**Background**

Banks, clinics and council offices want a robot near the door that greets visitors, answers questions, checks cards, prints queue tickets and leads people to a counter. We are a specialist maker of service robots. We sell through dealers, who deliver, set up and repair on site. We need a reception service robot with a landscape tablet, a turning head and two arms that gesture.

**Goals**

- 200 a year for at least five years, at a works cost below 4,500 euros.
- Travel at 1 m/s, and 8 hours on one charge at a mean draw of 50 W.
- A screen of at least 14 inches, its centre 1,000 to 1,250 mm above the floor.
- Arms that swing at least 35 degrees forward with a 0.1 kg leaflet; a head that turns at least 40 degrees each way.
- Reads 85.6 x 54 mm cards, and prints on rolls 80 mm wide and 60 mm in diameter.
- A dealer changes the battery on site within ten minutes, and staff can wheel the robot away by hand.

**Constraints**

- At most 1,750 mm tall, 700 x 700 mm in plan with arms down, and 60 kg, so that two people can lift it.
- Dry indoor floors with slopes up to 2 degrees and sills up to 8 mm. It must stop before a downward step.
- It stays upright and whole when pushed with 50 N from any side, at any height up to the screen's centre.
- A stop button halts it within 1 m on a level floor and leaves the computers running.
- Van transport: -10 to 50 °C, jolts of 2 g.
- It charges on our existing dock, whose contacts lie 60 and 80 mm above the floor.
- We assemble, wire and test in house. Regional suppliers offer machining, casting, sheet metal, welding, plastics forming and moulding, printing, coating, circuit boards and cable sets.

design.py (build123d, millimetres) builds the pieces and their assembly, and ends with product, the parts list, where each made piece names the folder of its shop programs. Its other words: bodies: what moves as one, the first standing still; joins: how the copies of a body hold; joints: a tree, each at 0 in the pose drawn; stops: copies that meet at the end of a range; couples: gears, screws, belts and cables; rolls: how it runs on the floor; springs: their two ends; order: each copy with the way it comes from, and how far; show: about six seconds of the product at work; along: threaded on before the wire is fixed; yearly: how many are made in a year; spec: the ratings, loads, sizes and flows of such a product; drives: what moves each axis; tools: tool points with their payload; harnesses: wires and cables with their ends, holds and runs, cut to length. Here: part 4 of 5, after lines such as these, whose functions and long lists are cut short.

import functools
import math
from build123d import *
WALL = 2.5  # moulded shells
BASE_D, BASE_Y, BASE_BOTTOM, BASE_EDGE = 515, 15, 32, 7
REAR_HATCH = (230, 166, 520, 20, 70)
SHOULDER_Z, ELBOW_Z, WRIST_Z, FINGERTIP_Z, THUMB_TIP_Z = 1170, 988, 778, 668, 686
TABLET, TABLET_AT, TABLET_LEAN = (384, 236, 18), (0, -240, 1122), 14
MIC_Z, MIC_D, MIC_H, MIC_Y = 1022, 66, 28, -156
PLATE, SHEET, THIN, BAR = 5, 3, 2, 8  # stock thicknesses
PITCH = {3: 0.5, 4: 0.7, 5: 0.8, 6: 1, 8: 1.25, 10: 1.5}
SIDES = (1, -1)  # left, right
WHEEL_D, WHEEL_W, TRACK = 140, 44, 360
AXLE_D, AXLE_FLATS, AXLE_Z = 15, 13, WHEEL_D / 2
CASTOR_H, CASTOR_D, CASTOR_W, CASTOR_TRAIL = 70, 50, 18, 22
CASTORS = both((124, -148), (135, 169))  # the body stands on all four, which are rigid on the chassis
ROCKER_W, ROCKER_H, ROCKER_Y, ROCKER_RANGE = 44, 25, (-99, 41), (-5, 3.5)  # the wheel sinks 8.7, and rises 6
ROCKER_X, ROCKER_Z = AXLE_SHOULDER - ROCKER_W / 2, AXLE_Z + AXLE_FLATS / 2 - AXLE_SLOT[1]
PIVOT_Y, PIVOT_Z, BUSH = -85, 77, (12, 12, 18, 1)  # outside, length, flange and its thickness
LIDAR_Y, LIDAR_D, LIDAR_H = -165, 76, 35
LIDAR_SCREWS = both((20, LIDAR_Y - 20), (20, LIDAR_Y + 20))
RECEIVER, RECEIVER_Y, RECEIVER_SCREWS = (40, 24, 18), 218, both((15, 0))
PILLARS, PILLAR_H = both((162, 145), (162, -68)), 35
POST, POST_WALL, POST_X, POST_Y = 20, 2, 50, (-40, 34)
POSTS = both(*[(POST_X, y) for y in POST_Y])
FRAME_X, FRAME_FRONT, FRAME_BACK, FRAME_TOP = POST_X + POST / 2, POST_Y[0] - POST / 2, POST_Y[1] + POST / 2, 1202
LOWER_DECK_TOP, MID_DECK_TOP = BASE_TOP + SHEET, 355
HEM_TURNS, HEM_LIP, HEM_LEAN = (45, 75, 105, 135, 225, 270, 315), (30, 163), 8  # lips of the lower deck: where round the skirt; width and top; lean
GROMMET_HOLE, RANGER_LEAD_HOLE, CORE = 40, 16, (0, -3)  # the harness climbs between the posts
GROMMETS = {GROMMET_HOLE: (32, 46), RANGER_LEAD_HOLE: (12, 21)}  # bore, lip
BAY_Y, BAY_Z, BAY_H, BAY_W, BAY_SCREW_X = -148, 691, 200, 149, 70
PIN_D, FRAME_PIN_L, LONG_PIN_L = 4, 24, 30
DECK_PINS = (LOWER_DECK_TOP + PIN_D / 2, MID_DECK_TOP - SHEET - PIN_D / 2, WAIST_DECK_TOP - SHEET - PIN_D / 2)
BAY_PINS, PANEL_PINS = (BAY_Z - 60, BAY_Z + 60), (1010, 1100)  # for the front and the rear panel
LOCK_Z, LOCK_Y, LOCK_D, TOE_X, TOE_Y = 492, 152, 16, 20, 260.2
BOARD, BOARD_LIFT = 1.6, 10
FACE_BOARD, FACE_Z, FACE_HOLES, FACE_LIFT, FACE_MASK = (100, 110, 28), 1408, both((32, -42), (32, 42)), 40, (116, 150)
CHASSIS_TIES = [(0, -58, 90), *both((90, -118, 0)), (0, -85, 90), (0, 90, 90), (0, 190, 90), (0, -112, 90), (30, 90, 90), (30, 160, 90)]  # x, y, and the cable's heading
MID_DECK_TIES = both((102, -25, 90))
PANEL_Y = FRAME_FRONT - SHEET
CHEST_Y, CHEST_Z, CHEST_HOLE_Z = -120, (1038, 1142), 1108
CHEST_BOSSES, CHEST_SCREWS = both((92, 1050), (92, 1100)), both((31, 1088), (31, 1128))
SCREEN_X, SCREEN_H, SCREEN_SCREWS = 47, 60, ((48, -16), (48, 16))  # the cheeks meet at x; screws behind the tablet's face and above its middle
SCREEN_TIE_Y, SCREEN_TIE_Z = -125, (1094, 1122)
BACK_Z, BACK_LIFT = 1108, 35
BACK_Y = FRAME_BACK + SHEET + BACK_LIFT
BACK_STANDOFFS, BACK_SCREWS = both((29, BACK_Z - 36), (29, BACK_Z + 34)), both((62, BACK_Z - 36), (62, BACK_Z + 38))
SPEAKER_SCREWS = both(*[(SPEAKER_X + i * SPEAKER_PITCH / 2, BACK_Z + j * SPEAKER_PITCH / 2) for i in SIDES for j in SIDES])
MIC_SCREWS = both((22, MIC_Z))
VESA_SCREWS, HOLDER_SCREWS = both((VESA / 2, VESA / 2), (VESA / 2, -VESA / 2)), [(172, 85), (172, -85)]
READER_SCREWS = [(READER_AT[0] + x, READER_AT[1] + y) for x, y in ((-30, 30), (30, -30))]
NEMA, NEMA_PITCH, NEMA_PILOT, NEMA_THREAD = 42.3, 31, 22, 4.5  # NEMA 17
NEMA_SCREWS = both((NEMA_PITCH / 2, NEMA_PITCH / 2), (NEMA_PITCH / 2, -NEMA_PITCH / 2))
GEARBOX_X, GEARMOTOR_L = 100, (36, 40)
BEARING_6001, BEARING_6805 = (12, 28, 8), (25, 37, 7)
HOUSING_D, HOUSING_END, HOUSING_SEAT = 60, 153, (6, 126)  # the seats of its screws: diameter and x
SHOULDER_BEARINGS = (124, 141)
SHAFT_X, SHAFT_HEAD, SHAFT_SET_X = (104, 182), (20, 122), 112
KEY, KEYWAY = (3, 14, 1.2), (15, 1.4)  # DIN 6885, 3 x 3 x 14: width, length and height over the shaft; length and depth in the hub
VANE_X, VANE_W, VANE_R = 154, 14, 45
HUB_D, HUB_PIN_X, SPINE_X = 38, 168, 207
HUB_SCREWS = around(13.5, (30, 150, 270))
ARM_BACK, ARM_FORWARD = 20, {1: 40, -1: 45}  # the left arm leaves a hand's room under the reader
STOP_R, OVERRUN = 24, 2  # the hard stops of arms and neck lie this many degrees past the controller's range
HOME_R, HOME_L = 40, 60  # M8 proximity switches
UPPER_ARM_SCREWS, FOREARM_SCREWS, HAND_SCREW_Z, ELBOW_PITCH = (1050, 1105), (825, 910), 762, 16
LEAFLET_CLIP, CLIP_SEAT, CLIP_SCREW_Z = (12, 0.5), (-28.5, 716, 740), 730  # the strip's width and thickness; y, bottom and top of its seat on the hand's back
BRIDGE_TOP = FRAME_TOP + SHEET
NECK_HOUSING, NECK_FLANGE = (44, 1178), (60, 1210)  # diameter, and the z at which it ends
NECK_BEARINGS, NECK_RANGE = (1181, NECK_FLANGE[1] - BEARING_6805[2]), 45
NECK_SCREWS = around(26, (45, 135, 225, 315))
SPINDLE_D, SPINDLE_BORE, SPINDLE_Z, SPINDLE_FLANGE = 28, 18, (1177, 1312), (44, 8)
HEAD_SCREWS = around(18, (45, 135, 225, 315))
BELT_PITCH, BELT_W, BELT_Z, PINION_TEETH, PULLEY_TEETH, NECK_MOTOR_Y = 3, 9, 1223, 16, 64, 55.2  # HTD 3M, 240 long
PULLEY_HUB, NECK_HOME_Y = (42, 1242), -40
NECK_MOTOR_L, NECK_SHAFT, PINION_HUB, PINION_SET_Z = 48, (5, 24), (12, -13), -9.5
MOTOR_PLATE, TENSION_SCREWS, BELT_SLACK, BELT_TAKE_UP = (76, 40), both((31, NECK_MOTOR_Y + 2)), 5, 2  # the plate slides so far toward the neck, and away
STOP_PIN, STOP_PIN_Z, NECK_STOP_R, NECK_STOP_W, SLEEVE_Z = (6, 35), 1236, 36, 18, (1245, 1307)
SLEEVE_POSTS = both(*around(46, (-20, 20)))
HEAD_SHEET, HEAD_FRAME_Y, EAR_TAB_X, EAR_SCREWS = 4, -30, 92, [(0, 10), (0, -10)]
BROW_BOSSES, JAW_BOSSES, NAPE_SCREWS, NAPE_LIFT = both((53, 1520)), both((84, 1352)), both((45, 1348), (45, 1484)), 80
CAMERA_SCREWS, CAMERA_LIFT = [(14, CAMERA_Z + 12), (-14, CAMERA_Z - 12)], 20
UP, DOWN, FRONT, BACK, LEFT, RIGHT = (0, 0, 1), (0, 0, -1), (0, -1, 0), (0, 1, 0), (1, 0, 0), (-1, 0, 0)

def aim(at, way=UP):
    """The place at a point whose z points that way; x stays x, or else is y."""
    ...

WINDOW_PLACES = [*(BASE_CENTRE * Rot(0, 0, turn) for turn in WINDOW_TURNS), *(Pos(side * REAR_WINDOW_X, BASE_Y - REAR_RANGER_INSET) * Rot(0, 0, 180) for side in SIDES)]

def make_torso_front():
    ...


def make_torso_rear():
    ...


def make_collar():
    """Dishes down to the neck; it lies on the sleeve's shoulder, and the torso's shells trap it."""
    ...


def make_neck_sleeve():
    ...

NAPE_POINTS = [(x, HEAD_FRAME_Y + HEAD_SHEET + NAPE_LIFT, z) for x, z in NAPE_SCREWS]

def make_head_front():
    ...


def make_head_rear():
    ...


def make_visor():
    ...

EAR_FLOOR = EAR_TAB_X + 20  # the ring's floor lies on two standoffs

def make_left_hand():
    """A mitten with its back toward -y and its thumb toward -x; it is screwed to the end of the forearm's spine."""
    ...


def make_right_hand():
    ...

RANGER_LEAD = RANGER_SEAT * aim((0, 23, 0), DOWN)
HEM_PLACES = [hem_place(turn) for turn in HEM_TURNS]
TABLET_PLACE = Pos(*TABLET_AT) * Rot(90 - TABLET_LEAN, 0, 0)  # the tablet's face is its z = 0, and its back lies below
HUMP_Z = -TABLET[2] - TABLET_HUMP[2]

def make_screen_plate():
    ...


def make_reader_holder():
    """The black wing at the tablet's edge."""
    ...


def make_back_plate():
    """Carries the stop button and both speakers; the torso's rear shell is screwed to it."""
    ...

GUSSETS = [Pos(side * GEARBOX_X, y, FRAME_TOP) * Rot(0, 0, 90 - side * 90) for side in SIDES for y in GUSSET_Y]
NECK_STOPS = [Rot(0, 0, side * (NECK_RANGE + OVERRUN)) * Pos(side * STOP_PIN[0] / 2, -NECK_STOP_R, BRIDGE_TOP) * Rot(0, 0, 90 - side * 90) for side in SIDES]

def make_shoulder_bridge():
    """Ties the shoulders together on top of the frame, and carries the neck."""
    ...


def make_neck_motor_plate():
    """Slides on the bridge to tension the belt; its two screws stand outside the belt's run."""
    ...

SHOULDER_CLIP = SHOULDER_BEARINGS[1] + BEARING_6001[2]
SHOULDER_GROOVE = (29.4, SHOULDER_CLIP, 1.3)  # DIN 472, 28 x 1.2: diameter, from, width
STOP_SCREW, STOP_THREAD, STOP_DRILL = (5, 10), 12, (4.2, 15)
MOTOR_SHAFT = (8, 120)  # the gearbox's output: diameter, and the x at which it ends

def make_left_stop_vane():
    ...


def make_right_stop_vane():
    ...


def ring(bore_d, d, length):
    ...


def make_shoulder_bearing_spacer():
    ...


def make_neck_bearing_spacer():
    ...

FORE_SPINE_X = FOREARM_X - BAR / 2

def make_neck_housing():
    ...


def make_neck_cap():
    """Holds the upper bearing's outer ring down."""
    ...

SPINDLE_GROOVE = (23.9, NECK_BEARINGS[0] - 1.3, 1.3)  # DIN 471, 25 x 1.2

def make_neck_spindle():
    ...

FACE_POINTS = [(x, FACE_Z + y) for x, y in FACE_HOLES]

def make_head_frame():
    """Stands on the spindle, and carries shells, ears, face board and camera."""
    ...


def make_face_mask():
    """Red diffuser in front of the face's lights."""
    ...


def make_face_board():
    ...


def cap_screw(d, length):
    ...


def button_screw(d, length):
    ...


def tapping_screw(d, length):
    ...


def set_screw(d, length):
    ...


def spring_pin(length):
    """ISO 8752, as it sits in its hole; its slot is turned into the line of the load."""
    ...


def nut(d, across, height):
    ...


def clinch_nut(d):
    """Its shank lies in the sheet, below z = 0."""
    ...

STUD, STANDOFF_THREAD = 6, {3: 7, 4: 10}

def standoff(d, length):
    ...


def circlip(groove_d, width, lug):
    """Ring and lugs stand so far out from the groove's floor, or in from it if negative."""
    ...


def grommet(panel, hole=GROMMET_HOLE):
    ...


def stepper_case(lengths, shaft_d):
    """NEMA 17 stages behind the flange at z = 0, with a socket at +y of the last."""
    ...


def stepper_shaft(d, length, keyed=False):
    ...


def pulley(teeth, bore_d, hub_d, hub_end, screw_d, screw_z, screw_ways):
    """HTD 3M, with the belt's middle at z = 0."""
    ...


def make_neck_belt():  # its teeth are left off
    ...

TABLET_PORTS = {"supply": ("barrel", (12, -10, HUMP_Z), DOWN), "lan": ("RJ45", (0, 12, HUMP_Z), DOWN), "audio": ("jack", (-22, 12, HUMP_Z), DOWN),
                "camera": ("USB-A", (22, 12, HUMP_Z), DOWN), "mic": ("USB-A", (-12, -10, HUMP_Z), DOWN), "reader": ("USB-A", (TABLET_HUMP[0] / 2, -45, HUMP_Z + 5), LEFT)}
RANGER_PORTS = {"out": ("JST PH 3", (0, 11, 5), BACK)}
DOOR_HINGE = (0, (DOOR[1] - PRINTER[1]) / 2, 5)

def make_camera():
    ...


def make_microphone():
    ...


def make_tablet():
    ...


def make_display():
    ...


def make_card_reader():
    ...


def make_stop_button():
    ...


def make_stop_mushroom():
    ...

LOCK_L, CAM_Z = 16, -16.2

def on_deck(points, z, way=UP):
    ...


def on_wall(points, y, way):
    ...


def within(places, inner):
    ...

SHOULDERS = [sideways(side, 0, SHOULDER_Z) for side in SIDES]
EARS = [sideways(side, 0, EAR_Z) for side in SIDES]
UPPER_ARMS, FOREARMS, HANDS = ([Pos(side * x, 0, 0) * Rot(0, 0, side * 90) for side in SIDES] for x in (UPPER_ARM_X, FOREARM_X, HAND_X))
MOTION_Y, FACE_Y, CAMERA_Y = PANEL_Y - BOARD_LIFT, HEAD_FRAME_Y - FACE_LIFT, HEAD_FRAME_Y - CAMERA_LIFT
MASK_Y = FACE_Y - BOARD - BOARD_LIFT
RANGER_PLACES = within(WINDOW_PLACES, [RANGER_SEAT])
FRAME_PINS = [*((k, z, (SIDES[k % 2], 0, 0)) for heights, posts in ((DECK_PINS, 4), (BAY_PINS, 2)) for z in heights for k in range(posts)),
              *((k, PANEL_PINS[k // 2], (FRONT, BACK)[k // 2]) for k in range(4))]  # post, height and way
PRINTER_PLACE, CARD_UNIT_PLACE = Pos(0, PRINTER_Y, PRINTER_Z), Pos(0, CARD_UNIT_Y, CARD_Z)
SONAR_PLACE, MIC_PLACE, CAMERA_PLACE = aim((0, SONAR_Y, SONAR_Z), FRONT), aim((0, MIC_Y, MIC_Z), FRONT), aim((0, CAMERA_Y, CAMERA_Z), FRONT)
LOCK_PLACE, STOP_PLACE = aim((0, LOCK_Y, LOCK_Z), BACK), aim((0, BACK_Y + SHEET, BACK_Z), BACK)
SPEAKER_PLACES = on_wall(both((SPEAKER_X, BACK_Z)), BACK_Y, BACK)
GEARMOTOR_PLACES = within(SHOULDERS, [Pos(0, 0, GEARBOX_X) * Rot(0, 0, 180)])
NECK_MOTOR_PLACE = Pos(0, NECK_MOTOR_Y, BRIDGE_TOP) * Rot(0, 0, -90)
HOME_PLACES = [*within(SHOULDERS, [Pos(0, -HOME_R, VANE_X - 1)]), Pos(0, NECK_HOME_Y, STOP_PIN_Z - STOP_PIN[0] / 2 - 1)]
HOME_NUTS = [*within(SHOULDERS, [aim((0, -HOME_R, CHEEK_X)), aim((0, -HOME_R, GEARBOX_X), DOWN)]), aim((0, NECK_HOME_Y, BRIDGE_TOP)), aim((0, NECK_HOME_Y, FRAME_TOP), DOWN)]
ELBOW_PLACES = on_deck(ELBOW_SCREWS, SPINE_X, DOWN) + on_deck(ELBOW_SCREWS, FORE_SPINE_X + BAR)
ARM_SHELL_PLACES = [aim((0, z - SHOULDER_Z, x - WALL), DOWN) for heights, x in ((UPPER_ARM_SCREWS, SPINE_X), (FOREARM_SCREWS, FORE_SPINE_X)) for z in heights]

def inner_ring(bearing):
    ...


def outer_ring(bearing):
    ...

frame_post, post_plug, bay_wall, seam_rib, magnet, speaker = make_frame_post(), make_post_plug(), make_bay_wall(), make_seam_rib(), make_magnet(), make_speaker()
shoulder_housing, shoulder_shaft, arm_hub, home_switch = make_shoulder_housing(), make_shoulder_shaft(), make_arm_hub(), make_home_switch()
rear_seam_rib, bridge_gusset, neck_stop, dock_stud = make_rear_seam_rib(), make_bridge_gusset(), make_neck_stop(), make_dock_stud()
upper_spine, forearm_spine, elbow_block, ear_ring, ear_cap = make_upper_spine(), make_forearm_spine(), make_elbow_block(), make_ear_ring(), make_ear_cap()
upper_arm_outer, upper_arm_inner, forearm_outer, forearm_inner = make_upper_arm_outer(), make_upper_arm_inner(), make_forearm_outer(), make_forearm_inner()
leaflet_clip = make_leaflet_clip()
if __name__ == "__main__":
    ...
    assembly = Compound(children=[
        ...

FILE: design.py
        *[place * cap_screw(5, 12) for place in on_wall(CHEST_SCREWS, PANEL_Y - 2 * SHEET, FRONT)],  # Chest screw
        aim((0, FRAME_FRONT, CHEST_HOLE_Z), FRONT) * grommet(2 * SHEET),  # Chest grommet-1
        Location() * make_torso_front(),  # Torso front-1
        *[place * tapping_screw(4.2, 19) for place in on_wall(CHEST_BOSSES, CHEST_Y + SHEET, BACK)],  # Torso front screw
        MIC_PLACE * make_microphone(),  # Microphone-1
        *[place * cap_screw(3, 8) for place in on_wall(MIC_SCREWS, MIC_Y + WALL, BACK)],  # Microphone screw
        *[place * standoff(4, BACK_LIFT) for place in on_wall(BACK_STANDOFFS, FRAME_BACK + SHEET, BACK)],  # Back standoff
        aim((0, BACK_Y + SHEET, 0), FRONT) * make_back_plate(),  # Back plate-1
        *[place * clinch_nut(4) for place in on_wall(BACK_SCREWS, BACK_Y, FRONT)],  # Back plate nut
        *[place * cap_screw(4, 8) for place in on_wall(BACK_STANDOFFS, BACK_Y + SHEET, BACK)],  # Back plate screw
        *[place * speaker for place in SPEAKER_PLACES],  # Speaker
        *[place * cap_screw(3, 5) for place in on_wall(SPEAKER_SCREWS, BACK_Y - THIN, FRONT)],  # Speaker screw
        STOP_PLACE * make_stop_button(),  # Stop button-1
        STOP_PLACE * make_stop_mushroom(),  # Stop mushroom-1
        STOP_PLACE * aim((0, 0, -SHEET), DOWN) * ring(22, 29, 6),  # Stop button nut-1
        Location() * make_torso_rear(),  # Torso rear-1
        *[place * button_screw(4, 8) for place in on_wall(BACK_SCREWS, BACK_Y + SHEET + WALL, BACK)],  # Torso rear screw
        TABLET_PLACE * make_tablet(),  # Tablet-1
        TABLET_PLACE * make_display(),  # Display-1
        TABLET_PLACE * make_screen_plate(),  # Screen plate-1
        *[TABLET_PLACE * place * button_screw(4, 8) for place in on_deck(VESA_SCREWS, HUMP_Z - THIN, DOWN)],  # VESA screw
        *[TABLET_PLACE * aim((side * (SCREEN_X + THIN), up, -behind), (side, 0, 0)) * button_screw(4, 8) for side in SIDES for behind, up in SCREEN_SCREWS],  # Screen screw
        TABLET_PLACE * make_reader_holder(),  # Reader holder-1
        TABLET_PLACE * make_card_reader(),  # Card reader-1
        *[TABLET_PLACE * place * button_screw(4, 8) for place in on_deck(HOLDER_SCREWS + READER_SCREWS, -TABLET[2] - THIN, DOWN)],  # Holder screw
        Location() * make_shoulder_bridge(),  # Shoulder bridge-1
        *[place * bridge_gusset for place in GUSSETS],  # Bridge gusset

        *[place * neck_stop for place in NECK_STOPS],  # Neck stop
        *[place * clinch_nut(4) for place in on_deck(SLEEVE_POSTS + TENSION_SCREWS, FRAME_TOP, DOWN)],  # Shoulder bridge nut
        *[place * stepper_case(GEARMOTOR_L, MOTOR_SHAFT[0]) for place in GEARMOTOR_PLACES],  # Shoulder gearmotor
        *[place * Pos(0, 0, GEARBOX_X) * stepper_shaft(MOTOR_SHAFT[0], MOTOR_SHAFT[1] - GEARBOX_X, True) for place in SHOULDERS],  # Shoulder gearmotor output
        *[place * shoulder_housing for place in SHOULDERS],  # Shoulder housing
        *[place * cap_screw(3, 30) for place in within(SHOULDERS, on_deck(NEMA_SCREWS, HOUSING_SEAT[1]))],  # Shoulder housing screw
        *[place * Pos(0, STOP_R, HOUSING_END) * cap_screw(*STOP_SCREW) for place in SHOULDERS],  # Shoulder stop screw
        *[place * Pos(0, 0, x) * inner_ring(BEARING_6001) for place in SHOULDERS for x in SHOULDER_BEARINGS],  # Shoulder bearing inner ring
        *[place * Pos(0, 0, x) * outer_ring(BEARING_6001) for place in SHOULDERS for x in SHOULDER_BEARINGS],  # Shoulder bearing outer ring
        *[place * Pos(0, 0, SHOULDER_BEARINGS[0] + BEARING_6001[2]) * make_shoulder_bearing_spacer() for place in SHOULDERS],  # Shoulder bearing spacer
        *[place * Pos(0, 0, SHOULDER_CLIP) * circlip(SHOULDER_GROOVE[0], -2.4, -4.8) for place in SHOULDERS],  # Shoulder circlip
        *[place * shoulder_shaft for place in SHOULDERS],  # Shoulder shaft
        *[place * aim((0, MOTOR_SHAFT[0] / 2 + KEY[2] + 5, SHAFT_SET_X), BACK) * set_screw(5, 5) for place in SHOULDERS],  # Shaft set screw
        *[place * arm_hub for place in SHOULDERS],  # Arm hub
        *[place * aim((LONG_PIN_L / 2, 0, HUB_PIN_X), LEFT) * Rot(Z=90) * spring_pin(LONG_PIN_L) for place in SHOULDERS],  # Hub pin
        SHOULDERS[0] * Pos(0, 0, VANE_X) * make_left_stop_vane(),  # Left stop vane-1
        SHOULDERS[1] * Pos(0, 0, VANE_X) * make_right_stop_vane(),  # Right stop vane-1
        *[place * cap_screw(5, 60) for place in within(SHOULDERS, on_deck(HUB_SCREWS, SPINE_X + BAR))],  # Hub screw
        *[place * home_switch for place in HOME_PLACES],  # Home switch
        *[place * nut(8, 13, 4) for place in HOME_NUTS],  # Home switch nut
        *[place * Pos(0, 0, SPINE_X) * upper_spine for place in SHOULDERS],  # Upper spine
        *[place * Pos(0, ELBOW_Z - SHOULDER_Z, SPINE_X + BAR) * elbow_block for place in SHOULDERS],  # Elbow block
        *[place * cap_screw(4, 16) for place in within(SHOULDERS, ELBOW_PLACES)],  # Elbow screw
        *[place * Pos(0, 0, FORE_SPINE_X) * forearm_spine for place in SHOULDERS],  # Forearm spine
        *[place * upper_arm_outer for place in UPPER_ARMS],  # Upper arm outer
        *[place * upper_arm_inner for place in UPPER_ARMS],  # Upper arm inner
        *[place * forearm_outer for place in FOREARMS],  # Forearm outer
        *[place * forearm_inner for place in FOREARMS],  # Forearm inner
        *[place * tapping_screw(4.2, 22) for place in within(SHOULDERS, ARM_SHELL_PLACES)],  # Arm shell screw
        HANDS[0] * make_left_hand(),  # Left hand-1
        HANDS[1] * make_right_hand(),  # Right hand-1
        *[place * aim((0, HAND_SCREW_Z - SHOULDER_Z, FORE_SPINE_X - 6), DOWN) * cap_screw(4, 12) for place in SHOULDERS],  # Wrist screw
        *[place * leaflet_clip for place in HANDS],  # Leaflet clip
        *[place * tapping_screw(2.9, 9.5) for place in within(HANDS, [aim((0, CLIP_SEAT[0] - LEAFLET_CLIP[1], CLIP_SCREW_Z), FRONT)])],  # Leaflet clip screw
        Location() * make_neck_housing(),  # Neck housing-1
        Pos(0, 0, NECK_FLANGE[1]) * make_neck_cap(),  # Neck cap-1
        *[place * cap_screw(3, 10) for place in on_deck(NECK_SCREWS, NECK_FLANGE[1] + THIN)],  # Neck housing screw
        *[Pos(0, 0, z) * inner_ring(BEARING_6805) for z in NECK_BEARINGS],  # Neck bearing inner ring
        *[Pos(0, 0, z) * outer_ring(BEARING_6805) for z in NECK_BEARINGS],  # Neck bearing outer ring
        Pos(0, 0, NECK_BEARINGS[0] + BEARING_6805[2]) * make_neck_bearing_spacer(),  # Neck bearing spacer-1
        Location() * make_neck_spindle(),  # Neck spindle-1
        aim((0, 0, NECK_BEARINGS[0]), DOWN) * circlip(SPINDLE_GROOVE[0], 2.4, 4.4),  # Spindle circlip-1
        Pos(0, 0, BELT_Z) * pulley(PULLEY_TEETH, SPINDLE_D, PULLEY_HUB[0], PULLEY_HUB[1] - BELT_Z, STOP_PIN[0], STOP_PIN_Z - BELT_Z, (FRONT, LEFT)),  # Neck pulley-1
        aim((SPINDLE_D / 2 + 6, 0, STOP_PIN_Z), LEFT) * set_screw(STOP_PIN[0], 6),  # Pulley set screw-1
        aim((0, -SPINDLE_D / 2 - STOP_PIN[1], STOP_PIN_Z), FRONT) * cap_screw(*STOP_PIN),  # Neck stop screw-1
        NECK_MOTOR_PLACE * stepper_case((NECK_MOTOR_L,), NECK_SHAFT[0]),  # Neck motor-1
        Pos(0, NECK_MOTOR_Y, BRIDGE_TOP) * stepper_shaft(*NECK_SHAFT),  # Neck motor shaft-1
        *[NECK_MOTOR_PLACE * place * cap_screw(3, 6) for place in on_deck(NEMA_SCREWS, SHEET)],  # Neck motor screw
        Pos(0, 0, BRIDGE_TOP) * make_neck_motor_plate(),  # Neck motor plate-1
        *[place * cap_screw(4, 10) for place in on_deck(TENSION_SCREWS, BRIDGE_TOP + SHEET)],  # Tension screw
        Pos(0, NECK_MOTOR_Y, BELT_Z) * pulley(PINION_TEETH, NECK_SHAFT[0], *PINION_HUB, 3, PINION_SET_Z, (BACK,)),  # Motor pulley-1
        aim((0, NECK_MOTOR_Y + 0.4 * NECK_SHAFT[0] + 4, BELT_Z + PINION_SET_Z), BACK) * set_screw(3, 4),  # Motor pulley set screw-1
        Pos(0, 0, BELT_Z) * make_neck_belt(),  # Neck belt-1
        *[place * standoff(4, SLEEVE_Z[0] - BRIDGE_TOP) for place in on_deck(SLEEVE_POSTS, BRIDGE_TOP)],  # Sleeve post
        Location() * make_neck_sleeve(),  # Neck sleeve-1
        *[place * cap_screw(4, 8) for place in on_deck(SLEEVE_POSTS, SLEEVE_Z[0] + SHEET)],  # Sleeve screw
        Location() * make_collar(),  # Collar-1
        Location() * make_head_frame(),  # Head frame-1
        *[place * cap_screw(3, 10) for place in on_deck(HEAD_SCREWS, SPINDLE_Z[1] + HEAD_SHEET)],  # Head frame screw
        *[place * standoff(3, FACE_LIFT) for place in on_wall(FACE_POINTS, HEAD_FRAME_Y, FRONT)],  # Face standoff
        aim((0, FACE_Y, FACE_Z), FRONT) * make_face_board(),  # Face board-1
        *[place * standoff(3, BOARD_LIFT) for place in on_wall(FACE_POINTS, FACE_Y - BOARD, FRONT)],  # Mask standoff
        aim((0, MASK_Y, FACE_Z), FRONT) * make_face_mask(),  # Face mask-1
        *[place * cap_screw(3, 6) for place in on_wall(FACE_POINTS, MASK_Y - THIN, FRONT)],  # Mask screw
        *[place * standoff(3, CAMERA_LIFT) for place in on_wall(CAMERA_SCREWS, HEAD_FRAME_Y, FRONT)],  # Camera standoff
        CAMERA_PLACE * make_camera(),  # Camera-1
        *[place * cap_screw(3, 6) for place in on_wall(CAMERA_SCREWS, CAMERA_Y - BOARD, FRONT)],  # Camera screw
        Location() * make_head_front(),  # Head front-1
        Location() * make_visor(),  # Visor-1
        *[place * tapping_screw(4.2, 19) for place in on_wall(BROW_BOSSES, HEAD_FRAME_Y + HEAD_SHEET, BACK)],  # Brow screw
        *[place * tapping_screw(4.2, 19) for place in on_wall(JAW_BOSSES, HEAD_FRAME_Y + HEAD_SHEET, BACK)],  # Jaw screw
        *[place * standoff(4, NAPE_LIFT) for place in on_wall(NAPE_SCREWS, HEAD_FRAME_Y + HEAD_SHEET, BACK)],  # Nape standoff
        Location() * make_head_rear(),  # Head rear-1
        *[aim((x, y + WALL, z), BACK) * button_screw(4, 8) for x, y, z in NAPE_POINTS],  # Nape screw
        *[place * standoff(4, EAR_FLOOR - EAR_TAB_X) for place in within(EARS, on_deck(EAR_SCREWS, EAR_TAB_X))],  # Ear standoff
        *[place * ear_ring for place in EARS],  # Ear ring
        *[place * button_screw(4, 8) for place in within(EARS, on_deck(EAR_SCREWS, EAR_FLOOR + WALL))],  # Ear screw
        *[place * ear_cap for place in EARS],  # Ear cap
    ])


# ---------------------------------------------------------------- parts list
def thread(d, start, end, male=False, pitch=None):
    return {"male": male, "d": d, "pitch": pitch or PITCH[d], "from": start, "to": end}


def tapped(d, points, z, depth):
    return [thread(d, (x, y, z), (x, y, z + depth)) for x, y in points]


def unit(name, material, finish, grams, threads=(), **more):
    return {"bought": name, "material": material, "finish": finish, "grams": grams, "threads": list(threads), **more}


def bought_standoff(d, length):
    threads = [thread(d, (0, 0, 0), (0, 0, -STUD), True), *tapped(d, [(0, 0)], length, -STANDOFF_THREAD[d])]
    return unit(f"male-female hexagon standoff M{d} x {length} + {STUD}, brass", "brass", "brass", round(0.023 * d * d * length, 1), threads)


def bought_spring_pin(length):
    return unit(f"slotted spring pin ISO 8752 {PIN_D} x {length}, heavy duty, 11.24 kN", "spring steel", "oiled spring steel", round(0.059 * length, 1))


def bought_grommet(panel, grams, hole=GROMMET_HOLE):
    return unit(f"rubber grommet for a {hole} mm hole, {hole} x {GROMMETS[hole][0]}, {panel} mm panel", "rubber", "black rubber", grams, flexible=True)


WHITE, BLUE, BLACK, GREY = "white paint", "#0a5fc0 paint", "black paint", "dark grey paint"
MADE = {
    ("ABS", WHITE): ("Base shell", "Skirt front", "Skirt rear", "Front hatch", "Rear hatch", "Torso front", "Torso rear", "Neck sleeve", "Head front", "Head rear", "Ear cap",
                     "Upper arm outer", "Upper arm inner", "Forearm outer", "Forearm inner"),
    ("ABS", BLUE): ("Hip yoke", "Waist band", "Collar", "Ear ring"),
    ("ABS", "white plastic"): ("Seam rib", "Rear seam rib"),
    ("PA12", WHITE): ("Left hand", "Right hand", "Sonar bezel"),
    ("PC", "#2a1216 translucent plastic"): ("Visor",),
    ("acrylic", "#c0281e translucent plastic"): ("Face mask",),
    ("mild steel S235", GREY): ("Chassis plate", "Frame post", "Post plug"),
    ("steel DC01", GREY): ("Lower deck", "Mid deck", "Waist deck", "Bay wall", "Front panel", "Rear panel", "Skirt lug"),
    ("mild steel S235", "zinc steel"): ("Axle clamp", "Left stop vane", "Right stop vane"),
    ("steel DC01", "zinc steel"): ("Rocker clevis", "Ranger bracket", "Battery tray", "Battery strap", "Hatch catch", "Switch panel", "Chest bracket", "Back plate", "Shoulder bridge",
                                   "Bridge gusset", "Neck stop", "Neck motor plate", "Neck cap", "Card panel"),
    ("steel DC01", BLACK): ("Left screen arm", "Right screen arm", "Screen plate", "Reader holder"),
    ("aluminium 6061-T6", "aluminium"): ("Rocker", "Castor spacer", "Skid", "Shoulder housing", "Shoulder bearing spacer", "Arm hub", "Elbow block", "Upper spine", "Forearm spine",
                                         "Neck housing", "Neck bearing spacer", "Neck spindle"),
    ("aluminium 5052-H32", "aluminium"): ("Head frame",),
    ("alloy steel 42CrMo4", "blackened steel"): ("Shoulder shaft",),
    ("spring steel", "oiled spring steel"): ("Rocker spring",),
    ("spring steel", WHITE): ("Leaflet clip",),
    ("acetal (POM)", "black plastic"): ("Dock block",),
    ("brass C260", "nickel"): ("Dock contact",),
    ("FR4", "green"): ("Power board", "Motion board", "Face board"),
}
STANDARD = {
    "ISO4762 M3x5 with nylon patch": ("Speaker screw",),
    "ISO4762 M3x6 with nylon patch": ("Ranger screw", "Power board screw", "Motion board screw", "Mask screw", "Camera screw", "Neck motor screw"),
    "ISO4762 M3x8 with nylon patch": ("Microphone screw",),
    "ISO4762 M3x10 with nylon patch": ("Lidar screw", "Receiver screw", "Neck housing screw", "Head frame screw"),
    "ISO4762 M3x30 12.9 with nylon patch": ("Shoulder housing screw",),
    "ISO4762 M4x8 with nylon patch": ("Ranger bracket screw", "Unit screw", "Bracket screw", "Bay screw", "Card unit screw", "Back plate screw", "Sleeve screw"),
    "ISO4762 M4x10 with nylon patch": ("Strap screw", "Tension screw", "Resistor screw"),
    "ISO4762 M4x12 with nylon patch": ("Deck screw", "Wrist screw"),
    "ISO4762 M4x16 with nylon patch": ("Elbow screw",),
    "ISO4762 M4x25 with nylon patch": ("Waist screw",),
    "ISO4762 M5x8 with nylon patch": ("Clevis screw",),
    "ISO4762 M5x10 12.9 with nylon patch": ("Shoulder stop screw",),
    "ISO4762 M5x12 with nylon patch": ("Chest screw",),
    "ISO4762 M5x60 with nylon patch": ("Hub screw",),
    "ISO4762 M6x35 12.9 with nylon patch": ("Neck stop screw",),
    "ISO4762 M6x25 with nylon patch": ("Axle screw", "Dock block screw"),  # tightened to 3 N m, which clamp and block bear
    "ISO4762 M8x16 with nylon patch": ("Frame screw",),
    "ISO7380 M4x8 with nylon patch": ("Tray screw", "Lock screw", "Torso rear screw", "VESA screw", "Screen screw", "Holder screw", "Nape screw", "Ear screw"),
    "ISO7380 M10x16 with nylon patch": ("Castor screw", "Skid screw"),
    "ISO10642 M4x50": ("Dock stud",),
    "ISO4026 M3x4 with nylon patch": ("Motor pulley set screw",),
    "ISO4026 M5x5 with nylon patch": ("Shaft set screw",),
    "ISO4026 M6x6 with nylon patch": ("Pulley set screw",),
    "TAPPING 2.9x9.5": ("Sonar screw", "Leaflet clip screw"),
    "TAPPING 4.2x16": ("Skirt lug screw",),
    "TAPPING 4.2x19": ("Seam screw", "Torso front screw", "Brow screw", "Jaw screw"),
    "TAPPING 4.2x22": ("Arm shell screw",),
    "CLINCH M3": ("Ranger bracket nut",),
    "CLINCH M4": ("Lower deck nut", "Mid deck nut", "Waist deck nut", "Rear panel nut", "Back plate nut", "Screen arm nut", "Shoulder bridge nut", "Bay wall nut", "Card panel nut"),
    "CLINCH M5": ("Front panel nut",),
    "ISO4035 M4": ("Dock nut",),
    "ISO4032 M4": ("Dock lock nut",),
    "ISO4032 M6": ("Hanger nut",),  # set with thread locker
    "ISO7040 M8": ("Pivot nut",),
    "FOOT 20x6": ("Rocker buffer",),
    "ISO4035 M8x1": ("Socket nut", "Home switch nut"),
    "BEARING 6001": ("Shoulder bearing inner ring", "Shoulder bearing outer ring"),
    "BEARING 6805": ("Neck bearing inner ring", "Neck bearing outer ring"),
    "MAGNET 8x3": ("Magnet",),
    "JACK 5.5x2.1": ("Charge socket",),
}
HUB_MOTOR = "hub servo motor 5.5 inch, 24 V 100 W, with encoder and solid tyre"
CASTOR = "soft-tread swivel castor 50 mm with M10 stem, 40 kg"
GEARMOTOR = "NEMA 17 stepper motor, 42 x 40, 1.2 A, with 27:1 planetary gearbox, shaft 8 with key 3 x 3 x 14"
STEPPER = "NEMA 17 stepper motor with plug, 42 x 48, 1.5 A, 0.55 N m, D shaft 5"
PANEL_PC = "Android panel computer 15.6 inch, 12 V 18 W, VESA 75"
STOP_BUTTON = "emergency stop button 22 mm, 40 mm head, twist release, 1 NC, short body"
TWO_POLE_SWITCH = "rectangular rocker switch 31 x 25, cut-out 28.5 x 22, 2-pole, 16 A"
CAM_LOCK = "cam lock 16 x 16, cranked cam 37, keyed alike"
PANEL_PRINTER = "front-loading panel thermal printer with cutter and latched paper door, for rolls 80 x 60, 24 V, USB"
PIECES = {
    **{name: {"folder": name.lower().replace(" ", "_"), "material": material, "finish": finish} for (material, finish), names in MADE.items() for name in names},
    **{name: {"bought": standard} for standard, names in STANDARD.items() for name in names},
    "Hub motor stator": unit(HUB_MOTOR, "steel", "steel", 1350),
    "Hub motor rotor": unit(HUB_MOTOR, "aluminium", "black paint", 950),
    "Tyre": unit(HUB_MOTOR, "rubber", "black rubber", 280),
    "Castor head": unit(CASTOR, "zinc steel", "zinc steel", 37, [thread(10, (0, 0, 0), (0, 0, 15), True)]),
    "Castor fork": unit(CASTOR, "zinc steel", "zinc steel", 57),
    "Castor wheel": unit(CASTOR, "rubber", "grey", 32),
    "Shoulder gearmotor": unit(GEARMOTOR, "steel", "black paint", 500, tapped(3, NEMA_SCREWS, 0, -NEMA_THREAD)),
    "Shoulder gearmotor output": unit(GEARMOTOR, "steel", "ground steel", 65),
    "Neck motor": unit(STEPPER, "steel", "black paint", 310, tapped(3, NEMA_SCREWS, 0, -NEMA_THREAD)),
    "Neck motor shaft": unit(STEPPER, "steel", "ground steel", 60),
    "Motor pulley": unit("flanged HTD 3M pulley, 16 teeth, for 9 mm belt, bore 5", "aluminium 6061", "aluminium", 6.6,
                         [thread(3, (0, NECK_SHAFT[0] / 2, PINION_SET_Z), (0, PINION_HUB[0] / 2, PINION_SET_Z))]),
    "Neck pulley": unit("flanged HTD 3M pulley, 64 teeth, for 9 mm belt, bored to order: bore 28, two M6", "aluminium 6061", "aluminium", 105,
                        [thread(STOP_PIN[0], *[(x * d / 2, y * d / 2, STOP_PIN_Z - BELT_Z) for d in (SPINDLE_D, PULLEY_HUB[0])]) for x, y, _ in (FRONT, LEFT)]),
    "Neck belt": unit("timing belt round-tooth 3 mm, 9 wide, endless, 240 long, 80 teeth", "rubber", "black rubber", 4.7, flexible=True),
    "Shoulder circlip": unit("internal circlip DIN 472, 28 x 1.2", "spring steel", "blackened spring steel", 1.8),
    "Spindle circlip": unit("external circlip DIN 471, 25 x 1.2", "spring steel", "blackened spring steel", 1.8),
    "Pivot screw": unit("shoulder screw 10 x 50, M8, ISO 7379, 12.9", "alloy steel 12.9", "blackened steel", 45.1, [thread(8, (0, 0, -2.8), (0, 0, -13), True)]),
    "Hanger screw": unit("shoulder screw 8 x 40, M6, ISO 7379, 12.9", "alloy steel 12.9", "blackened steel", 23, [thread(6, (0, 0, -2.6), (0, 0, -11), True)]),
    "Pivot bush": unit("flanged composite bush 10 x 12 x 12, flange 18", "mild steel strip with sintered bronze and PTFE lining", "tin-plated steel", 4.2),
    "Frame pin": bought_spring_pin(FRAME_PIN_L),
    **{name: bought_spring_pin(LONG_PIN_L) for name in ("Strap pin", "Hub pin")},
    "Base standoff": bought_standoff(4, PILLAR_H),
    "Back standoff": bought_standoff(4, BACK_LIFT),
    "Nape standoff": bought_standoff(4, NAPE_LIFT),
    "Ear standoff": bought_standoff(4, EAR_FLOOR - EAR_TAB_X),
    "Sleeve post": bought_standoff(4, SLEEVE_Z[0] - BRIDGE_TOP),
    **{f"{name} standoff": bought_standoff(3, BOARD_LIFT) for name in ("Power board", "Motion board", "Mask")},
    "Face standoff": bought_standoff(3, FACE_LIFT),
    "Camera standoff": bought_standoff(3, CAMERA_LIFT),
    "Waist spacer": unit("aluminium round spacer M4 x 15, plain, outside 8", "aluminium", "aluminium", 1.5),
    "Battery pad": unit("self-adhesive EPDM foam strip 100 x 40 x 3", "EPDM foam", "black rubber", 1.7),
    "Hem pad": unit("self-adhesive EPDM foam strip 25 x 12 x 5", "EPDM foam", "black rubber", 0.2),
    "Chassis grommet": bought_grommet(PLATE, 7.5),
    "Deck grommet": bought_grommet(SHEET, 6.5),
    "Chest grommet": bought_grommet(2 * SHEET, 8),
    "Ranger grommet": bought_grommet(THIN, 1.4, RANGER_LEAD_HOLE),
    "Apron bead": unit("self-adhesive soft PVC trim strip, half round, 6 wide", "soft PVC", "#0a5fc0 plastic", 9, flexible=True),
    "Lock barrel": unit(CAM_LOCK, "zinc die-cast", "chrome", 12, [thread(LOCK_D, (0, 0, 0), (0, 0, -LOCK_L), True, 1)]),
    "Lock plug": unit(CAM_LOCK, "zinc die-cast", "chrome", 11, tapped(4, [(0, 0)], CAM_Z - THIN, 10)),
    "Lock nut": unit(CAM_LOCK, "zinc steel", "zinc steel", 2.2, [thread(LOCK_D, (0, 0, 0), (0, 0, 2.5), False, 1)]),
    "Lock cam": unit(CAM_LOCK, "zinc steel", "zinc steel", 12),
    "Lock washer": unit("large washer DIN 9021 M4, 4.3 x 12 x 1", "zinc steel", "zinc steel", 0.8),
    "Battery": unit("LiFePO4 battery pack 25.6 V 20 Ah, with protection board and thermistor", "ABS", "black plastic", 5000),
    "Wheel driver": unit("two-channel hub servo driver 24 V 15 A, RS485", "aluminium", "black paint", 420),
    "Computer": unit("fanless navigation computer 12 V 12 W", "aluminium", "aluminium", 750),
    "Lidar": unit("scanning lidar 360 degrees, 12 m, 5 V 2 W, with USB lead", "ABS", "black plastic", 190, tapped(3, [(x, y - LIDAR_Y) for x, y in LIDAR_SCREWS], 0, 6)),
    "Range sensor": unit("infrared time-of-flight range sensor 0.1 to 4 m, 2 degree beam, 100 Hz, pulse output, 5 V", "ABS", "black plastic", 5),
    "Sonar": unit("ultrasonic range sensor module 40 kHz, 5 V", "FR4", "black plastic", 9),
    "Dock receiver": unit("infrared docking receiver module 38 kHz, two eyes, 5 V, serial output", "ABS", "black plastic", 12, tapped(3, RECEIVER_SCREWS, 0, 6)),
    "Ticket printer": unit(PANEL_PRINTER, "ABS", "dark grey plastic", 620),
    "Printer door": unit(PANEL_PRINTER, "ABS", "dark grey plastic", 60),
    "Card unit": unit("hand-insertion chip and contactless card reader, 5 V, USB", "ABS", "dark grey plastic", 130),
    "Tablet": unit(PANEL_PC, "ABS", "black plastic", 1050, tapped(4, VESA_SCREWS, HUMP_Z, 8) + tapped(4, HOLDER_SCREWS, -TABLET[2], 8)),
    "Display": unit(PANEL_PC, "glass", "#1c2630 paint", 400),
    "Card reader": unit("contactless identity card reader 5 V, with USB lead", "ABS", "black plastic", 180, tapped(4, READER_SCREWS, -TABLET[2], 8)),
    "Microphone": unit("six-microphone array, 5 V, USB", "ABS", "black plastic", 60, tapped(3, [(x, 0) for x, _ in MIC_SCREWS], 0, 8)),
    "Camera": unit("camera module 1080p with M12 lens, 5 V, USB", "FR4", "black plastic", 18),
    "Speaker": unit("square-frame loudspeaker 52 mm, 8 ohm, 5 W, with leads", "zinc steel", "black paint", 106),
    "Home switch": unit("inductive proximity sensor M8 x 60, NPN, 6 to 36 V, with lead", "brass", "nickel", 25, [thread(8, (0, 0, 0), (0, 0, -HOME_L), True, 1)]),
    "Main switch": unit("snap-in rocker switch 21 x 15, 1-pole, 10 A, 4.8 tabs", "PA6", "black plastic", 4),
    "Release switch": unit(TWO_POLE_SWITCH, "PA66", "black plastic", 10.9),
    "Release switch rocker": unit(TWO_POLE_SWITCH, "PA66", "red plastic", 3.6),
    "Brake resistor": unit("aluminium-housed wirewound resistor 0.68 ohm, 100 W", "aluminium", "aluminium", 115),
    "Stop button": unit(STOP_BUTTON, "PA6", "yellow plastic", 22, [thread(22, (0, 0, 0), (0, 0, -13), True, 1.5)]),
    "Stop mushroom": unit(STOP_BUTTON, "PA6", "red plastic", 14),
    "Stop button nut": unit(STOP_BUTTON, "PA6", "grey plastic", 4, [thread(22, (0, 0, 0), (0, 0, 6), False, 1.5)]),
}


# ---------------------------------------------------------------- bodies, joints and order of assembly
def copies(name, count=1, run=0):
    """The names of so many copies; run 1 is the next as many, and so on."""
    return [f"{name}-{run * count + k + 1}" for k in range(count)]


def put(names, way=None, travel=30, count=1, run=0, **more):
    """A step of the order; names joined by + go in together, and @ is a group built aside."""
    pieces = [names] if names[0] == "@" else [copy for name in names.split(" + ") for copy in copies(name, count, run)]
    return {"put": pieces, **({"from": way, "travel": travel} if way else {}), **more}


def group(name, way, travel, *steps, **more):
    return {"group": name, "steps": steps}, put("@" + name, way, travel, **more)


def heading(place, way):
    return tuple(round(value, 4) for value in (place * Pos(way)).position - place.position)


HANDED = ("left", "right")
BEHIND_TABLET, BEFORE_TABLET = heading(TABLET_PLACE, DOWN), heading(TABLET_PLACE, UP)
ARM_PIECES = {"Shoulder gearmotor output": 1, "Shoulder shaft": 1, "Shaft set screw": 1, "Shoulder bearing inner ring": 2, "Arm hub": 1, "Hub pin": 1, "Hub screw": 3,
              "Upper spine": 1, "Elbow block": 1, "Elbow screw": 4, "Forearm spine": 1, "Upper arm outer": 1, "Upper arm inner": 1, "Forearm outer": 1, "Forearm inner": 1,
              "Arm shell screw": 4, "Wrist screw": 1, "Leaflet clip": 1, "Leaflet clip screw": 1}
HEAD_PIECES = {"Neck spindle": 1, "Neck bearing inner ring": 2, "Spindle circlip": 1, "Neck pulley": 1, "Pulley set screw": 1, "Neck stop screw": 1, "Head frame": 1, "Head frame screw": 4,
               "Face standoff": 4, "Face board": 1, "Mask standoff": 4, "Face mask": 1, "Mask screw": 4, "Camera standoff": 2, "Camera": 1, "Camera screw": 2, "Head front": 1, "Visor": 1,
               "Brow screw": 2, "Jaw screw": 2, "Nape standoff": 4, "Head rear": 1, "Nape screw": 4, "Ear standoff": 4, "Ear ring": 2, "Ear screw": 4, "Ear cap": 2}
ROCKER_PIECES = {"Rocker": 1, "Pivot bush": 2, "Rocker buffer": 1, "Hub motor stator": 1, "Axle clamp": 1, "Axle screw": 4}
BODIES = {
    "frame": ["Chassis plate-1"],
    **{f"{hand} rocker": [copy for name, count in ROCKER_PIECES.items() for copy in copies(name, count, k)] for k, hand in enumerate(HANDED)},
    **{f"{hand} wheel": [f"Hub motor rotor-{n}", f"Tyre-{n}"] for n, hand in enumerate(HANDED, 1)},
    **{f"castor {part} {n}": [f"Castor {part}-{n}"] for n in range(1, 5) for part in ("fork", "wheel")},
    **{f"{hand} arm": [f"{hand.title()} hand-1", f"{hand.title()} stop vane-1", *(copy for name, count in ARM_PIECES.items() for copy in copies(name, count, k))]
       for k, hand in enumerate(HANDED)},
    "head": [copy for name, count in HEAD_PIECES.items() for copy in copies(name, count)],
    "neck rotor": ["Neck motor shaft-1", "Motor pulley-1", "Motor pulley set screw-1"],
    "lock plug": ["Lock plug-1", "Lock cam-1", "Lock washer-1", "Lock screw-1"],
    "front hatch": ["Front hatch-1", *copies("Magnet", 4)],
    "printer door": ["Printer door-1"],
}


def hinge(name, on, moves, at, axis, span=None, **more):
    return {"name": name, "type": "hinge", "on": on, "moves": moves, "at": at, "axis": axis, **({"range": span} if span else {}), **more}


JOINTS = [
    *[hinge(f"{hand} rocker", "frame", f"{hand} rocker", (side * ROCKER_X, PIVOT_Y, PIVOT_Z), LEFT, ROCKER_RANGE, holds_by="load") for hand, side in zip(HANDED, SIDES)],
    *[hinge(f"{hand} wheel", f"{hand} rocker", f"{hand} wheel", (side * TRACK / 2, BASE_Y, AXLE_Z), LEFT) for hand, side in zip(HANDED, SIDES)],
    *[hinge(f"{hand} shoulder", "frame", f"{hand} arm", (side * SPINE_X, 0, SHOULDER_Z), RIGHT, (-ARM_BACK, ARM_FORWARD[side])) for hand, side in zip(HANDED, SIDES)],
    hinge("neck", "frame", "head", (0, 0, BELT_Z), UP, (-NECK_RANGE, NECK_RANGE)),
    hinge("neck rotor", "frame", "neck rotor", (0, NECK_MOTOR_Y, BELT_Z), UP),
    {"name": "front hatch", "type": "slide", "on": "frame", "moves": "front hatch", "at": (0, BAY_Y, BAY_Z), "axis": FRONT, "range": (0, 100), "loose": True,
     "holds_by": ["Magnet-1", "Bay wall-1"]},
    hinge("printer door", "frame", "printer door", tuple((PRINTER_PLACE * Pos(DOOR_HINGE)).position), LEFT, (0, 90), after={"front hatch": 100}, holds_by=["Ticket printer-1", "Printer door-1"]),
    hinge("lock", "frame", "lock plug", (0, LOCK_Y, LOCK_Z), BACK, (0, 90), holds_by=["Lock barrel-1", "Lock plug-1"]),
    *[hinge(f"castor swivel {n}", "frame", f"castor fork {n}", (*stem, CASTOR_H), UP) for n, stem in enumerate(CASTORS, 1)],
    *[hinge(f"castor wheel {n}", f"castor fork {n}", f"castor wheel {n}", (x, y + CASTOR_TRAIL, CASTOR_D / 2), LEFT) for n, (x, y) in enumerate(CASTORS, 1)],
]
FRONT_POSTS, REAR_POSTS = copies("Frame post", 2), copies("Frame post", 2, 1)
NUT_PLATES = {"Lower deck": 14, "Mid deck": 6, "Waist deck": 4, "Front panel": 4, "Rear panel": 4, "Back plate": 4, "Card panel": 2, "Shoulder bridge": 6}  # and how many press-in nuts each has
JOINS = [  # the welds are MIG fillets; the glue is acrylic adhesive, and retainer at the bearings
    *[[insert, f"{plate}-1", "press"] for plate, count in NUT_PLATES.items() for insert in copies(f"{plate} nut", count)],
    *[[insert, plate, "press"] for name, plates in (("Ranger bracket nut", copies("Ranger bracket", 5)), ("Screen arm nut", ("Left screen arm-1", "Right screen arm-1")))
      for k, plate in enumerate(plates) for insert in copies(name, 2, k)],
    *[[piece, f"{seat}-{k + 1}", join] for name, count, seat, join in (("Bay wall nut", 4, "Bay wall", "press"), ("Pivot bush", 2, "Rocker", "press"), ("Rocker buffer", 1, "Rocker", "glue"),
                                                                     ("Hub pin", 1, "Arm hub", "press"), ("Hub pin", 1, "Shoulder shaft", "press"))
      for k in range(2) for piece in copies(name, count, k)],
    *[[f"Frame pin-{n}", f"Frame post-{k + 1}", "press"] for n, (k, *_) in enumerate(FRAME_PINS, 1)],
    *[[peg, post, "press"] for peg, post in zip(copies("Strap pin", 2), REAR_POSTS)],
    *[[piece, "Shoulder bridge-1", "weld"] for piece in copies("Bridge gusset", 4) + copies("Neck stop", 2)],
    *[[piece, "Lower deck-1", join] for name, count, join in (("Skirt lug", 2, "weld"), ("Hem pad", len(HEM_TURNS), "glue")) for piece in copies(name, count)],
    *[[plug, post, "weld"] for plug, post in zip(copies("Post plug", 8), 2 * (FRONT_POSTS + REAR_POSTS))],
    *[[f"{deck} deck-1", post, "weld"] for deck in ("Lower", "Mid", "Waist") for post in FRONT_POSTS + REAR_POSTS],
    *[[wall, post, "weld"] for wall, post in zip(copies("Bay wall", 2), FRONT_POSTS)],
    *[[panel, post, "weld"] for panel, posts in (("Front panel-1", FRONT_POSTS), ("Rear panel-1", REAR_POSTS)) for post in posts],
    *[[rib, f"Skirt {half}-1", "glue"] for name, half in (("Seam rib", "front"), ("Rear seam rib", "rear")) for rib in copies(name, 2)],
    *[[f"{piece}-1", f"{seat}-1", "glue"] for piece, seat in (("Apron bead", "Skirt front"), ("Sonar bezel", "Skirt front"), ("Visor", "Head front"), ("Battery pad", "Battery"))],
    ["Display-1", "Tablet-1", "glue"],  # the tablet comes with its display set on foam tape
    *[[cap, seat, "glue"] for cap, seat in zip(copies("Ear cap", 2), copies("Ear ring", 2))],
    *[[disc, f"{hatch} hatch-1", "glue"] for run, hatch in enumerate(("Front", "Rear")) for disc in copies("Magnet", 4, run)],
    *[[disc, keeper, "magnet"] for disc, keeper in zip(copies("Magnet", 4, 1), 2 * ["Hatch catch-1"] + 2 * ["Switch panel-1"])],
    *[[race, shaft, "glue"] for race, shaft in zip(copies("Shoulder bearing inner ring", 4) + copies("Neck bearing inner ring", 2),
                                                   2 * ["Shoulder shaft-1"] + 2 * ["Shoulder shaft-2"] + 2 * ["Neck spindle-1"])],
    *[[f"Shoulder circlip-{n}", f"Shoulder housing-{n}", "snap"] for n in (1, 2)],
    ["Spindle circlip-1", "Neck spindle-1", "snap"], ["Main switch-1", "Switch panel-1", "snap"], ["Release switch-1", "Switch panel-1", "snap"],
]
CASTOR_UNIT = "Castor head + Castor fork + Castor wheel"


def with_nuts(plate, side):
    return put(plate), put(f"{plate} nut", side, 5, NUT_PLATES[plate])


def shoulder_steps(k):
    out, inward, bearing = (SIDES[k], 0, 0), (-SIDES[k], 0, 0), "Shoulder bearing inner ring + Shoulder bearing outer ring"
    return (*group(f"{HANDED[k]} shoulder", out, 30, put("Shoulder housing", run=k), put(bearing, out, 40, 1, 2 * k), put("Shoulder bearing spacer", out, 30, 1, k),
                   put(bearing, out, 30, 1, 2 * k + 1), put("Shoulder circlip", out, 10, 1, k), put("Shoulder shaft", inward, 90, 1, k)),
            put("Shoulder gearmotor + Shoulder gearmotor output", run=k, path=[(-SIDES[k] * 20, 0, 0), (0, 0, -80)]),
            put("Shoulder housing screw", out, 40, 4, k), put("Shaft set screw", UP, 40, 1, k), put("Shoulder stop screw", out, 20, 1, k),
            put("Home switch", out, 20, 1, k), put("Home switch nut", out, 60, 1, 2 * k), put("Home switch nut", inward, 15, 1, 2 * k + 1))


def rocker_steps(k):
    out, inward = (SIDES[k], 0, 0), (-SIDES[k], 0, 0)
    return (*group(f"{HANDED[k]} rocker", DOWN, 40, put("Rocker", run=k), put("Pivot bush", out, 15, 1, 2 * k), put("Pivot bush", inward, 15, 1, 2 * k + 1), put("Rocker buffer", UP, 10, 1, k),
                   put("Rocker spring", UP, 30, 1, k)),
            put("Pivot screw", out, 70, 1, k), put("Pivot nut", inward, 15, 1, k), put("Hanger screw", DOWN, 60, 1, k), put("Hanger nut", UP, 15, 1, k))


def frame_pins(*heights):
    return [put("Frame pin", way, 30, 1, n) for n, (_, z, way) in enumerate(FRAME_PINS) if z in heights]


def bay_wall_steps(k):
    return group(f"{HANDED[k]} bay wall", (SIDES[k], 0, 0), 30, put("Bay wall", run=k), put("Bay wall nut", BACK, 5, 4, k))


def ranger_steps(k):
    out, inward = heading(RANGER_PLACES[k], UP), heading(RANGER_PLACES[k], DOWN)
    return group(f"ranger {k + 1}", DOWN, 20, put("Ranger bracket", run=k), put("Ranger bracket nut", inward, 5, 2, k), put("Ranger grommet", out, 10, 1, k),
                 put("Range sensor", out, 20, 1, k), put("Ranger screw", out, 20, 2, k))


def screen_arm_steps(k):
    return group(f"{HANDED[k]} screen arm", FRONT, 80, put(f"{HANDED[k].title()} screen arm"), put("Screen arm nut", (-SIDES[k], 0, 0), 5, 2, k))


def arm_steps(k):
    out, inward = (SIDES[k], 0, 0), (-SIDES[k], 0, 0)
    return (*group(f"{HANDED[k]} arm", out, 50, put("Upper spine", run=k), put("Elbow block", out, 20, 1, k), put("Elbow screw", inward, 20, 2, 2 * k), put("Arm hub", inward, 20, 1, k),
                   put("Upper arm inner", inward, 80, 1, k), put(f"{HANDED[k].title()} stop vane", inward, 20), put("Hub screw", out, 70, 3, k), put("Upper arm outer", out, 60, 1, k),
                   put("Arm shell screw", inward, 50, 2, 2 * k), put("Forearm inner", out, 70, 1, k), put("Forearm spine", out, 30, 1, k), put("Elbow screw", out, 20, 2, 2 * k + 1),
                   put("Forearm outer", out, 40, 1, k), put("Arm shell screw", inward, 60, 2, 2 * k + 1), put(f"{HANDED[k].title()} hand", DOWN, 40), put("Wrist screw", inward, 50, 1, k),
                   put("Leaflet clip", out, 20, 1, k), put("Leaflet clip screw", out, 20, 1, k)),
            put("Hub pin", FRONT, 40, 1, k))


ORDER = [
    # chassis
    put("Chassis plate"), put("Chassis grommet", UP), put("Lidar", UP), put("Lidar screw", DOWN, 20, 4),
    put("Rocker clevis", DOWN, 20, 2), put("Clevis screw", DOWN, 40, 8), *rocker_steps(0), *rocker_steps(1),
    put("Hub motor stator + Hub motor rotor + Tyre", DOWN, 60, 2), put("Axle clamp", DOWN, 20, 2), put("Axle screw", DOWN, 35, 8),
    put("Castor spacer", DOWN, 20, 4), put("Castor screw", UP, 20, 4), put(CASTOR_UNIT, DOWN, 30, 4), put("Skid", DOWN, 20, 2), put("Skid screw", UP, 20, 2),
    *(step for k in range(5) for step in ranger_steps(k)), put("Ranger bracket screw", DOWN, 12, 10), put("Dock receiver", UP), put("Receiver screw", DOWN, 20, 2),
    put("Dock block", DOWN), put("Dock block screw", UP, 30, 2), put("Dock contact", BACK, 10, 2), put("Dock stud", BACK, 60, 4), put("Dock nut", FRONT, 12, 4),
    put("Dock lock nut", FRONT, 12, 4), put("Base standoff", UP, 10, 4), put("Base shell", UP, 130),
    # frame, and what the skirt hides
    *group("frame", UP, 60, *with_nuts("Lower deck", DOWN), put("Skirt lug", UP, 10, 2), put("Frame post", UP, 50, 4), put("Post plug", DOWN, 20, 4), put("Post plug", UP, 20, 4, 1),
           *frame_pins(*DECK_PINS[:2]), *group("mid deck", UP, 900, *with_nuts("Mid deck", DOWN)), *frame_pins(DECK_PINS[2]), *group("waist deck", UP, 400, *with_nuts("Waist deck", DOWN)),
           *frame_pins(*BAY_PINS, *PANEL_PINS), put("Strap pin", BACK, 30, 2), *bay_wall_steps(0), *bay_wall_steps(1),
           *group("front panel", FRONT, 30, *with_nuts("Front panel", BACK)), *group("rear panel", BACK, 30, *with_nuts("Rear panel", FRONT))),
    put("Frame screw", DOWN, 20, 4), put("Deck screw", UP, 20, 4), put("Deck grommet", UP, 20, 3),  # grommets are folded into their holes
    put("Wheel driver", UP), put("Unit screw", UP, 20, 4), put("Computer", UP), put("Unit screw", UP, 20, 4, 1), put("Brake resistor", UP), put("Resistor screw", UP, 20, 4),
    put("Battery tray", UP), put("Tray screw", UP, 20, 2), put("Hatch catch", UP), put("Bracket screw", UP, 20, 2),

    *group("battery", None, 0, put("Battery"), put("Battery pad", UP, 10), path=[(0, 5, 0), (0, 0, 38), (0, 230, 0)]), put("Battery strap", path=[(0, 11, 0), (0, 0, 38), (0, 230, 0)]),
    put("Strap screw", UP, 20, 2),
    put("Power board standoff", UP, 10, 6), put("Power board", UP), put("Power board screw", UP, 10, 6),
    *group("switch panel", UP, 30, put("Switch panel"), put("Main switch", BACK), put("Release switch + Release switch rocker", BACK), put("Charge socket", BACK), put("Socket nut", FRONT)),
    put("Bracket screw", UP, 20, 2, 1),
    *group("card unit", FRONT, 110, *with_nuts("Card panel", BACK), put("Card unit", FRONT, 90), put("Card unit screw", FRONT, 15, 2)),
    put("Ticket printer + Printer door", FRONT, 110), put("Bay screw", FRONT, 20, 8),
    put("Motion board standoff", FRONT, 10, 4), put("Motion board", FRONT), put("Motion board screw", FRONT, 10, 4),
    # skirt and waist; the rear half comes off again by its six screws, and opens all that is on the decks
    *[put("Hem pad", heading(place, BACK), 10, 1, k) for k, place in enumerate(HEM_PLACES)],
    *group("skirt front", FRONT, 280, put("Skirt front"), put("Seam rib", BACK, 30, 2), put("Apron bead", FRONT)), put("Skirt lug screw", BACK, 20, 2),
    *group("skirt rear", BACK, 300, put("Skirt rear"), put("Rear seam rib", FRONT, 30, 2),
           *group("rear hatch", (0, 0.6, 0.8), 60, put("Rear hatch"), put("Magnet", FRONT, 10, 4, 1), put("Lock barrel + Lock plug", BACK), put("Lock nut", FRONT),
                  turn={"at": (0, TOE_Y + 11, REAR_HATCH[1]), "axis": RIGHT, "angle": 30}),
           *[put(name, FRONT, 160) for name in ("Lock cam", "Lock washer", "Lock screw")]),
    put("Seam screw", BACK, 150, 6),
    *group("sonar", FRONT, 40, put("Sonar bezel"), put("Sonar", BACK), put("Sonar screw", BACK, 15, 2)),
    put("Waist spacer", UP, 30, 2), put("Hip yoke", UP, 420), put("Waist band", UP, 340), put("Waist screw", UP, 30, 4),
    put("Chest bracket", FRONT), *screen_arm_steps(0), *screen_arm_steps(1), put("Chest screw", FRONT, 20, 4), put("Chest grommet", FRONT),
    # shoulders and neck
    *group("bridge", UP, 100, *with_nuts("Shoulder bridge", DOWN), put("Bridge gusset", DOWN, 90, 4), put("Neck stop", UP, 10, 2), *shoulder_steps(0), *shoulder_steps(1),
           *group("neck motor", BACK, 60, put("Neck motor plate"), put("Neck motor + Neck motor shaft", DOWN), put("Neck motor screw", UP, 15, 4), put("Motor pulley", UP),
                  put("Motor pulley set screw", BACK, 10)),
           *group("neck", UP, 50, put("Neck housing"), put("Neck bearing inner ring + Neck bearing outer ring", UP, 40), put("Neck bearing spacer", UP),
                  put("Neck bearing inner ring + Neck bearing outer ring", UP, 30, 1, 1), put("Neck cap", UP, 10)),
           put("Neck housing screw", UP, 15, 4),
           *group("spindle", UP, 50, put("Neck spindle"), put("Neck pulley", DOWN, 80), put("Pulley set screw", LEFT, 15)),
           put("Spindle circlip", DOWN, 10),
           put("Neck belt", in_place="wound"), put("Tension screw", UP, 20, 2),  # the slack belt is looped over both pulleys, and the motor's plate drawn back and locked
           put("Home switch", DOWN, 40, 1, 2), put("Home switch nut", DOWN, 40, 1, 5), put("Home switch nut", UP, 30, 1, 4), put("Neck stop screw", FRONT, 15),
           put("Sleeve post", UP, 10, 4)),
    put("Frame screw", UP, 20, 4, 1), put("Neck sleeve", UP, 80), put("Sleeve screw", UP, 15, 4), put("Collar", UP, 160),
    *arm_steps(0), *arm_steps(1),
    # head
    *group("face", UP, 30, put("Head frame"), put("Face standoff", FRONT, 10, 4), put("Face board", FRONT), put("Mask standoff", FRONT, 10, 4), put("Face mask", FRONT),
           put("Mask screw", FRONT, 10, 4), put("Camera standoff", FRONT, 10, 2), put("Camera", FRONT), put("Camera screw", FRONT, 10, 2)),
    put("Head frame screw", UP, 15, 4), put("Nape standoff", BACK, 10, 4), put("Ear standoff", LEFT, 10, 2), put("Ear standoff", RIGHT, 10, 2, 1),
    *group("head front", FRONT, 130, put("Head front"), put("Visor", FRONT)), put("Brow screw", BACK, 20, 2), put("Jaw screw", BACK, 20, 2),
    put("Head rear", BACK, 110), put("Nape screw", BACK, 50, 4),
    *[put(name, (side, 0, 0), 30, count, k) for k, side in enumerate(SIDES) for name, count in (("Ear ring", 1), ("Ear screw", 2), ("Ear cap", 1))],
    # chest, tablet and hatches
    put("Back standoff", BACK, 10, 4),
    *group("back plate", BACK, 50, *with_nuts("Back plate", FRONT), put("Speaker", FRONT, 20, 2), put("Speaker screw", FRONT, 10, 8), put("Stop button + Stop mushroom", BACK, 40),
           put("Stop button nut", FRONT, 40)),
    put("Back plate screw", BACK, 15, 4),
    *group("torso front", FRONT, 230, put("Torso front"), put("Microphone", FRONT), put("Microphone screw", BACK, 15, 2)), put("Torso front screw", BACK, 20, 4),
    *group("tablet", BEFORE_TABLET, 50, put("Tablet + Display"), put("Screen plate", BEHIND_TABLET), put("VESA screw", BEHIND_TABLET, 15, 4), put("Reader holder", BEHIND_TABLET),
           put("Card reader", BEFORE_TABLET), put("Holder screw", BEHIND_TABLET, 15, 4)),
    put("Screen screw", LEFT, 12, 2), put("Screen screw", RIGHT, 12, 2, 1), put("Torso rear", BACK, 140), put("Torso rear screw", BACK, 30, 4),
    *group("front hatch", FRONT, 50, put("Front hatch"), put("Magnet", BACK, 10, 4)),
]


# ---------------------------------------------------------------- wiring
def placed(place, point):
    return tuple(round(value, 2) for value in (place * Pos(point)).position)


def plug(board, reference, **more):
    return {"board": f"{board} board-1", "ref": reference, **more}


def terminal(copy, place, kind, at, way, **more):
    return {"on": copy, "by": kind, "at": placed(place, at), "out": heading(place, way), "row": heading(place * aim(at, way), LEFT), **more}


def tablet_plug(name):
    return terminal("Tablet-1", TABLET_PLACE, *TABLET_PORTS[name], after="Screen screw-3")


def post_tie(n, face, z, d):
    """Ties a bundle of diameter d to that face of a post."""
    return {"tie": f"Frame post-{n}", "at": tuple(Vector(*POSTS[n - 1], z) + Vector(face) * (POST + d) / 2), "along": UP}


def chassis_tie(k, z, **more):
    x, y, turn = CHASSIS_TIES[k]
    return {"tie": "Chassis plate-1", "at": (x, y, z), "along": BACK if turn else LEFT, **more}


def deck_tie(side, d):
    return {"tie": "Mid deck-1", "at": (*MID_DECK_TIES[SIDES.index(side)][:2], MID_DECK_TOP + d / 2), "along": BACK}


def screen_tie(side, level, d):
    return {"tie": f"{HANDED[SIDES.index(side)].title()} screen arm-1", "at": (side * (SCREEN_X - SHEET - d / 2), SCREEN_TIE_Y, SCREEN_TIE_Z[level]), "along": BACK}


def ranger_plugs(*numbers):
    return {f"eye{n}": terminal(f"Range sensor-{n}", RANGER_PLACES[n - 1], *RANGER_PORTS["out"], after="Ranger bracket screw-1") for n in numbers}


def ranger_lead(n):
    """Points through the grommet of that range sensor's bracket."""
    return [placed(WINDOW_PLACES[n - 1] * RANGER_LEAD, (0, 0, behind)) for behind in (20, 0)]
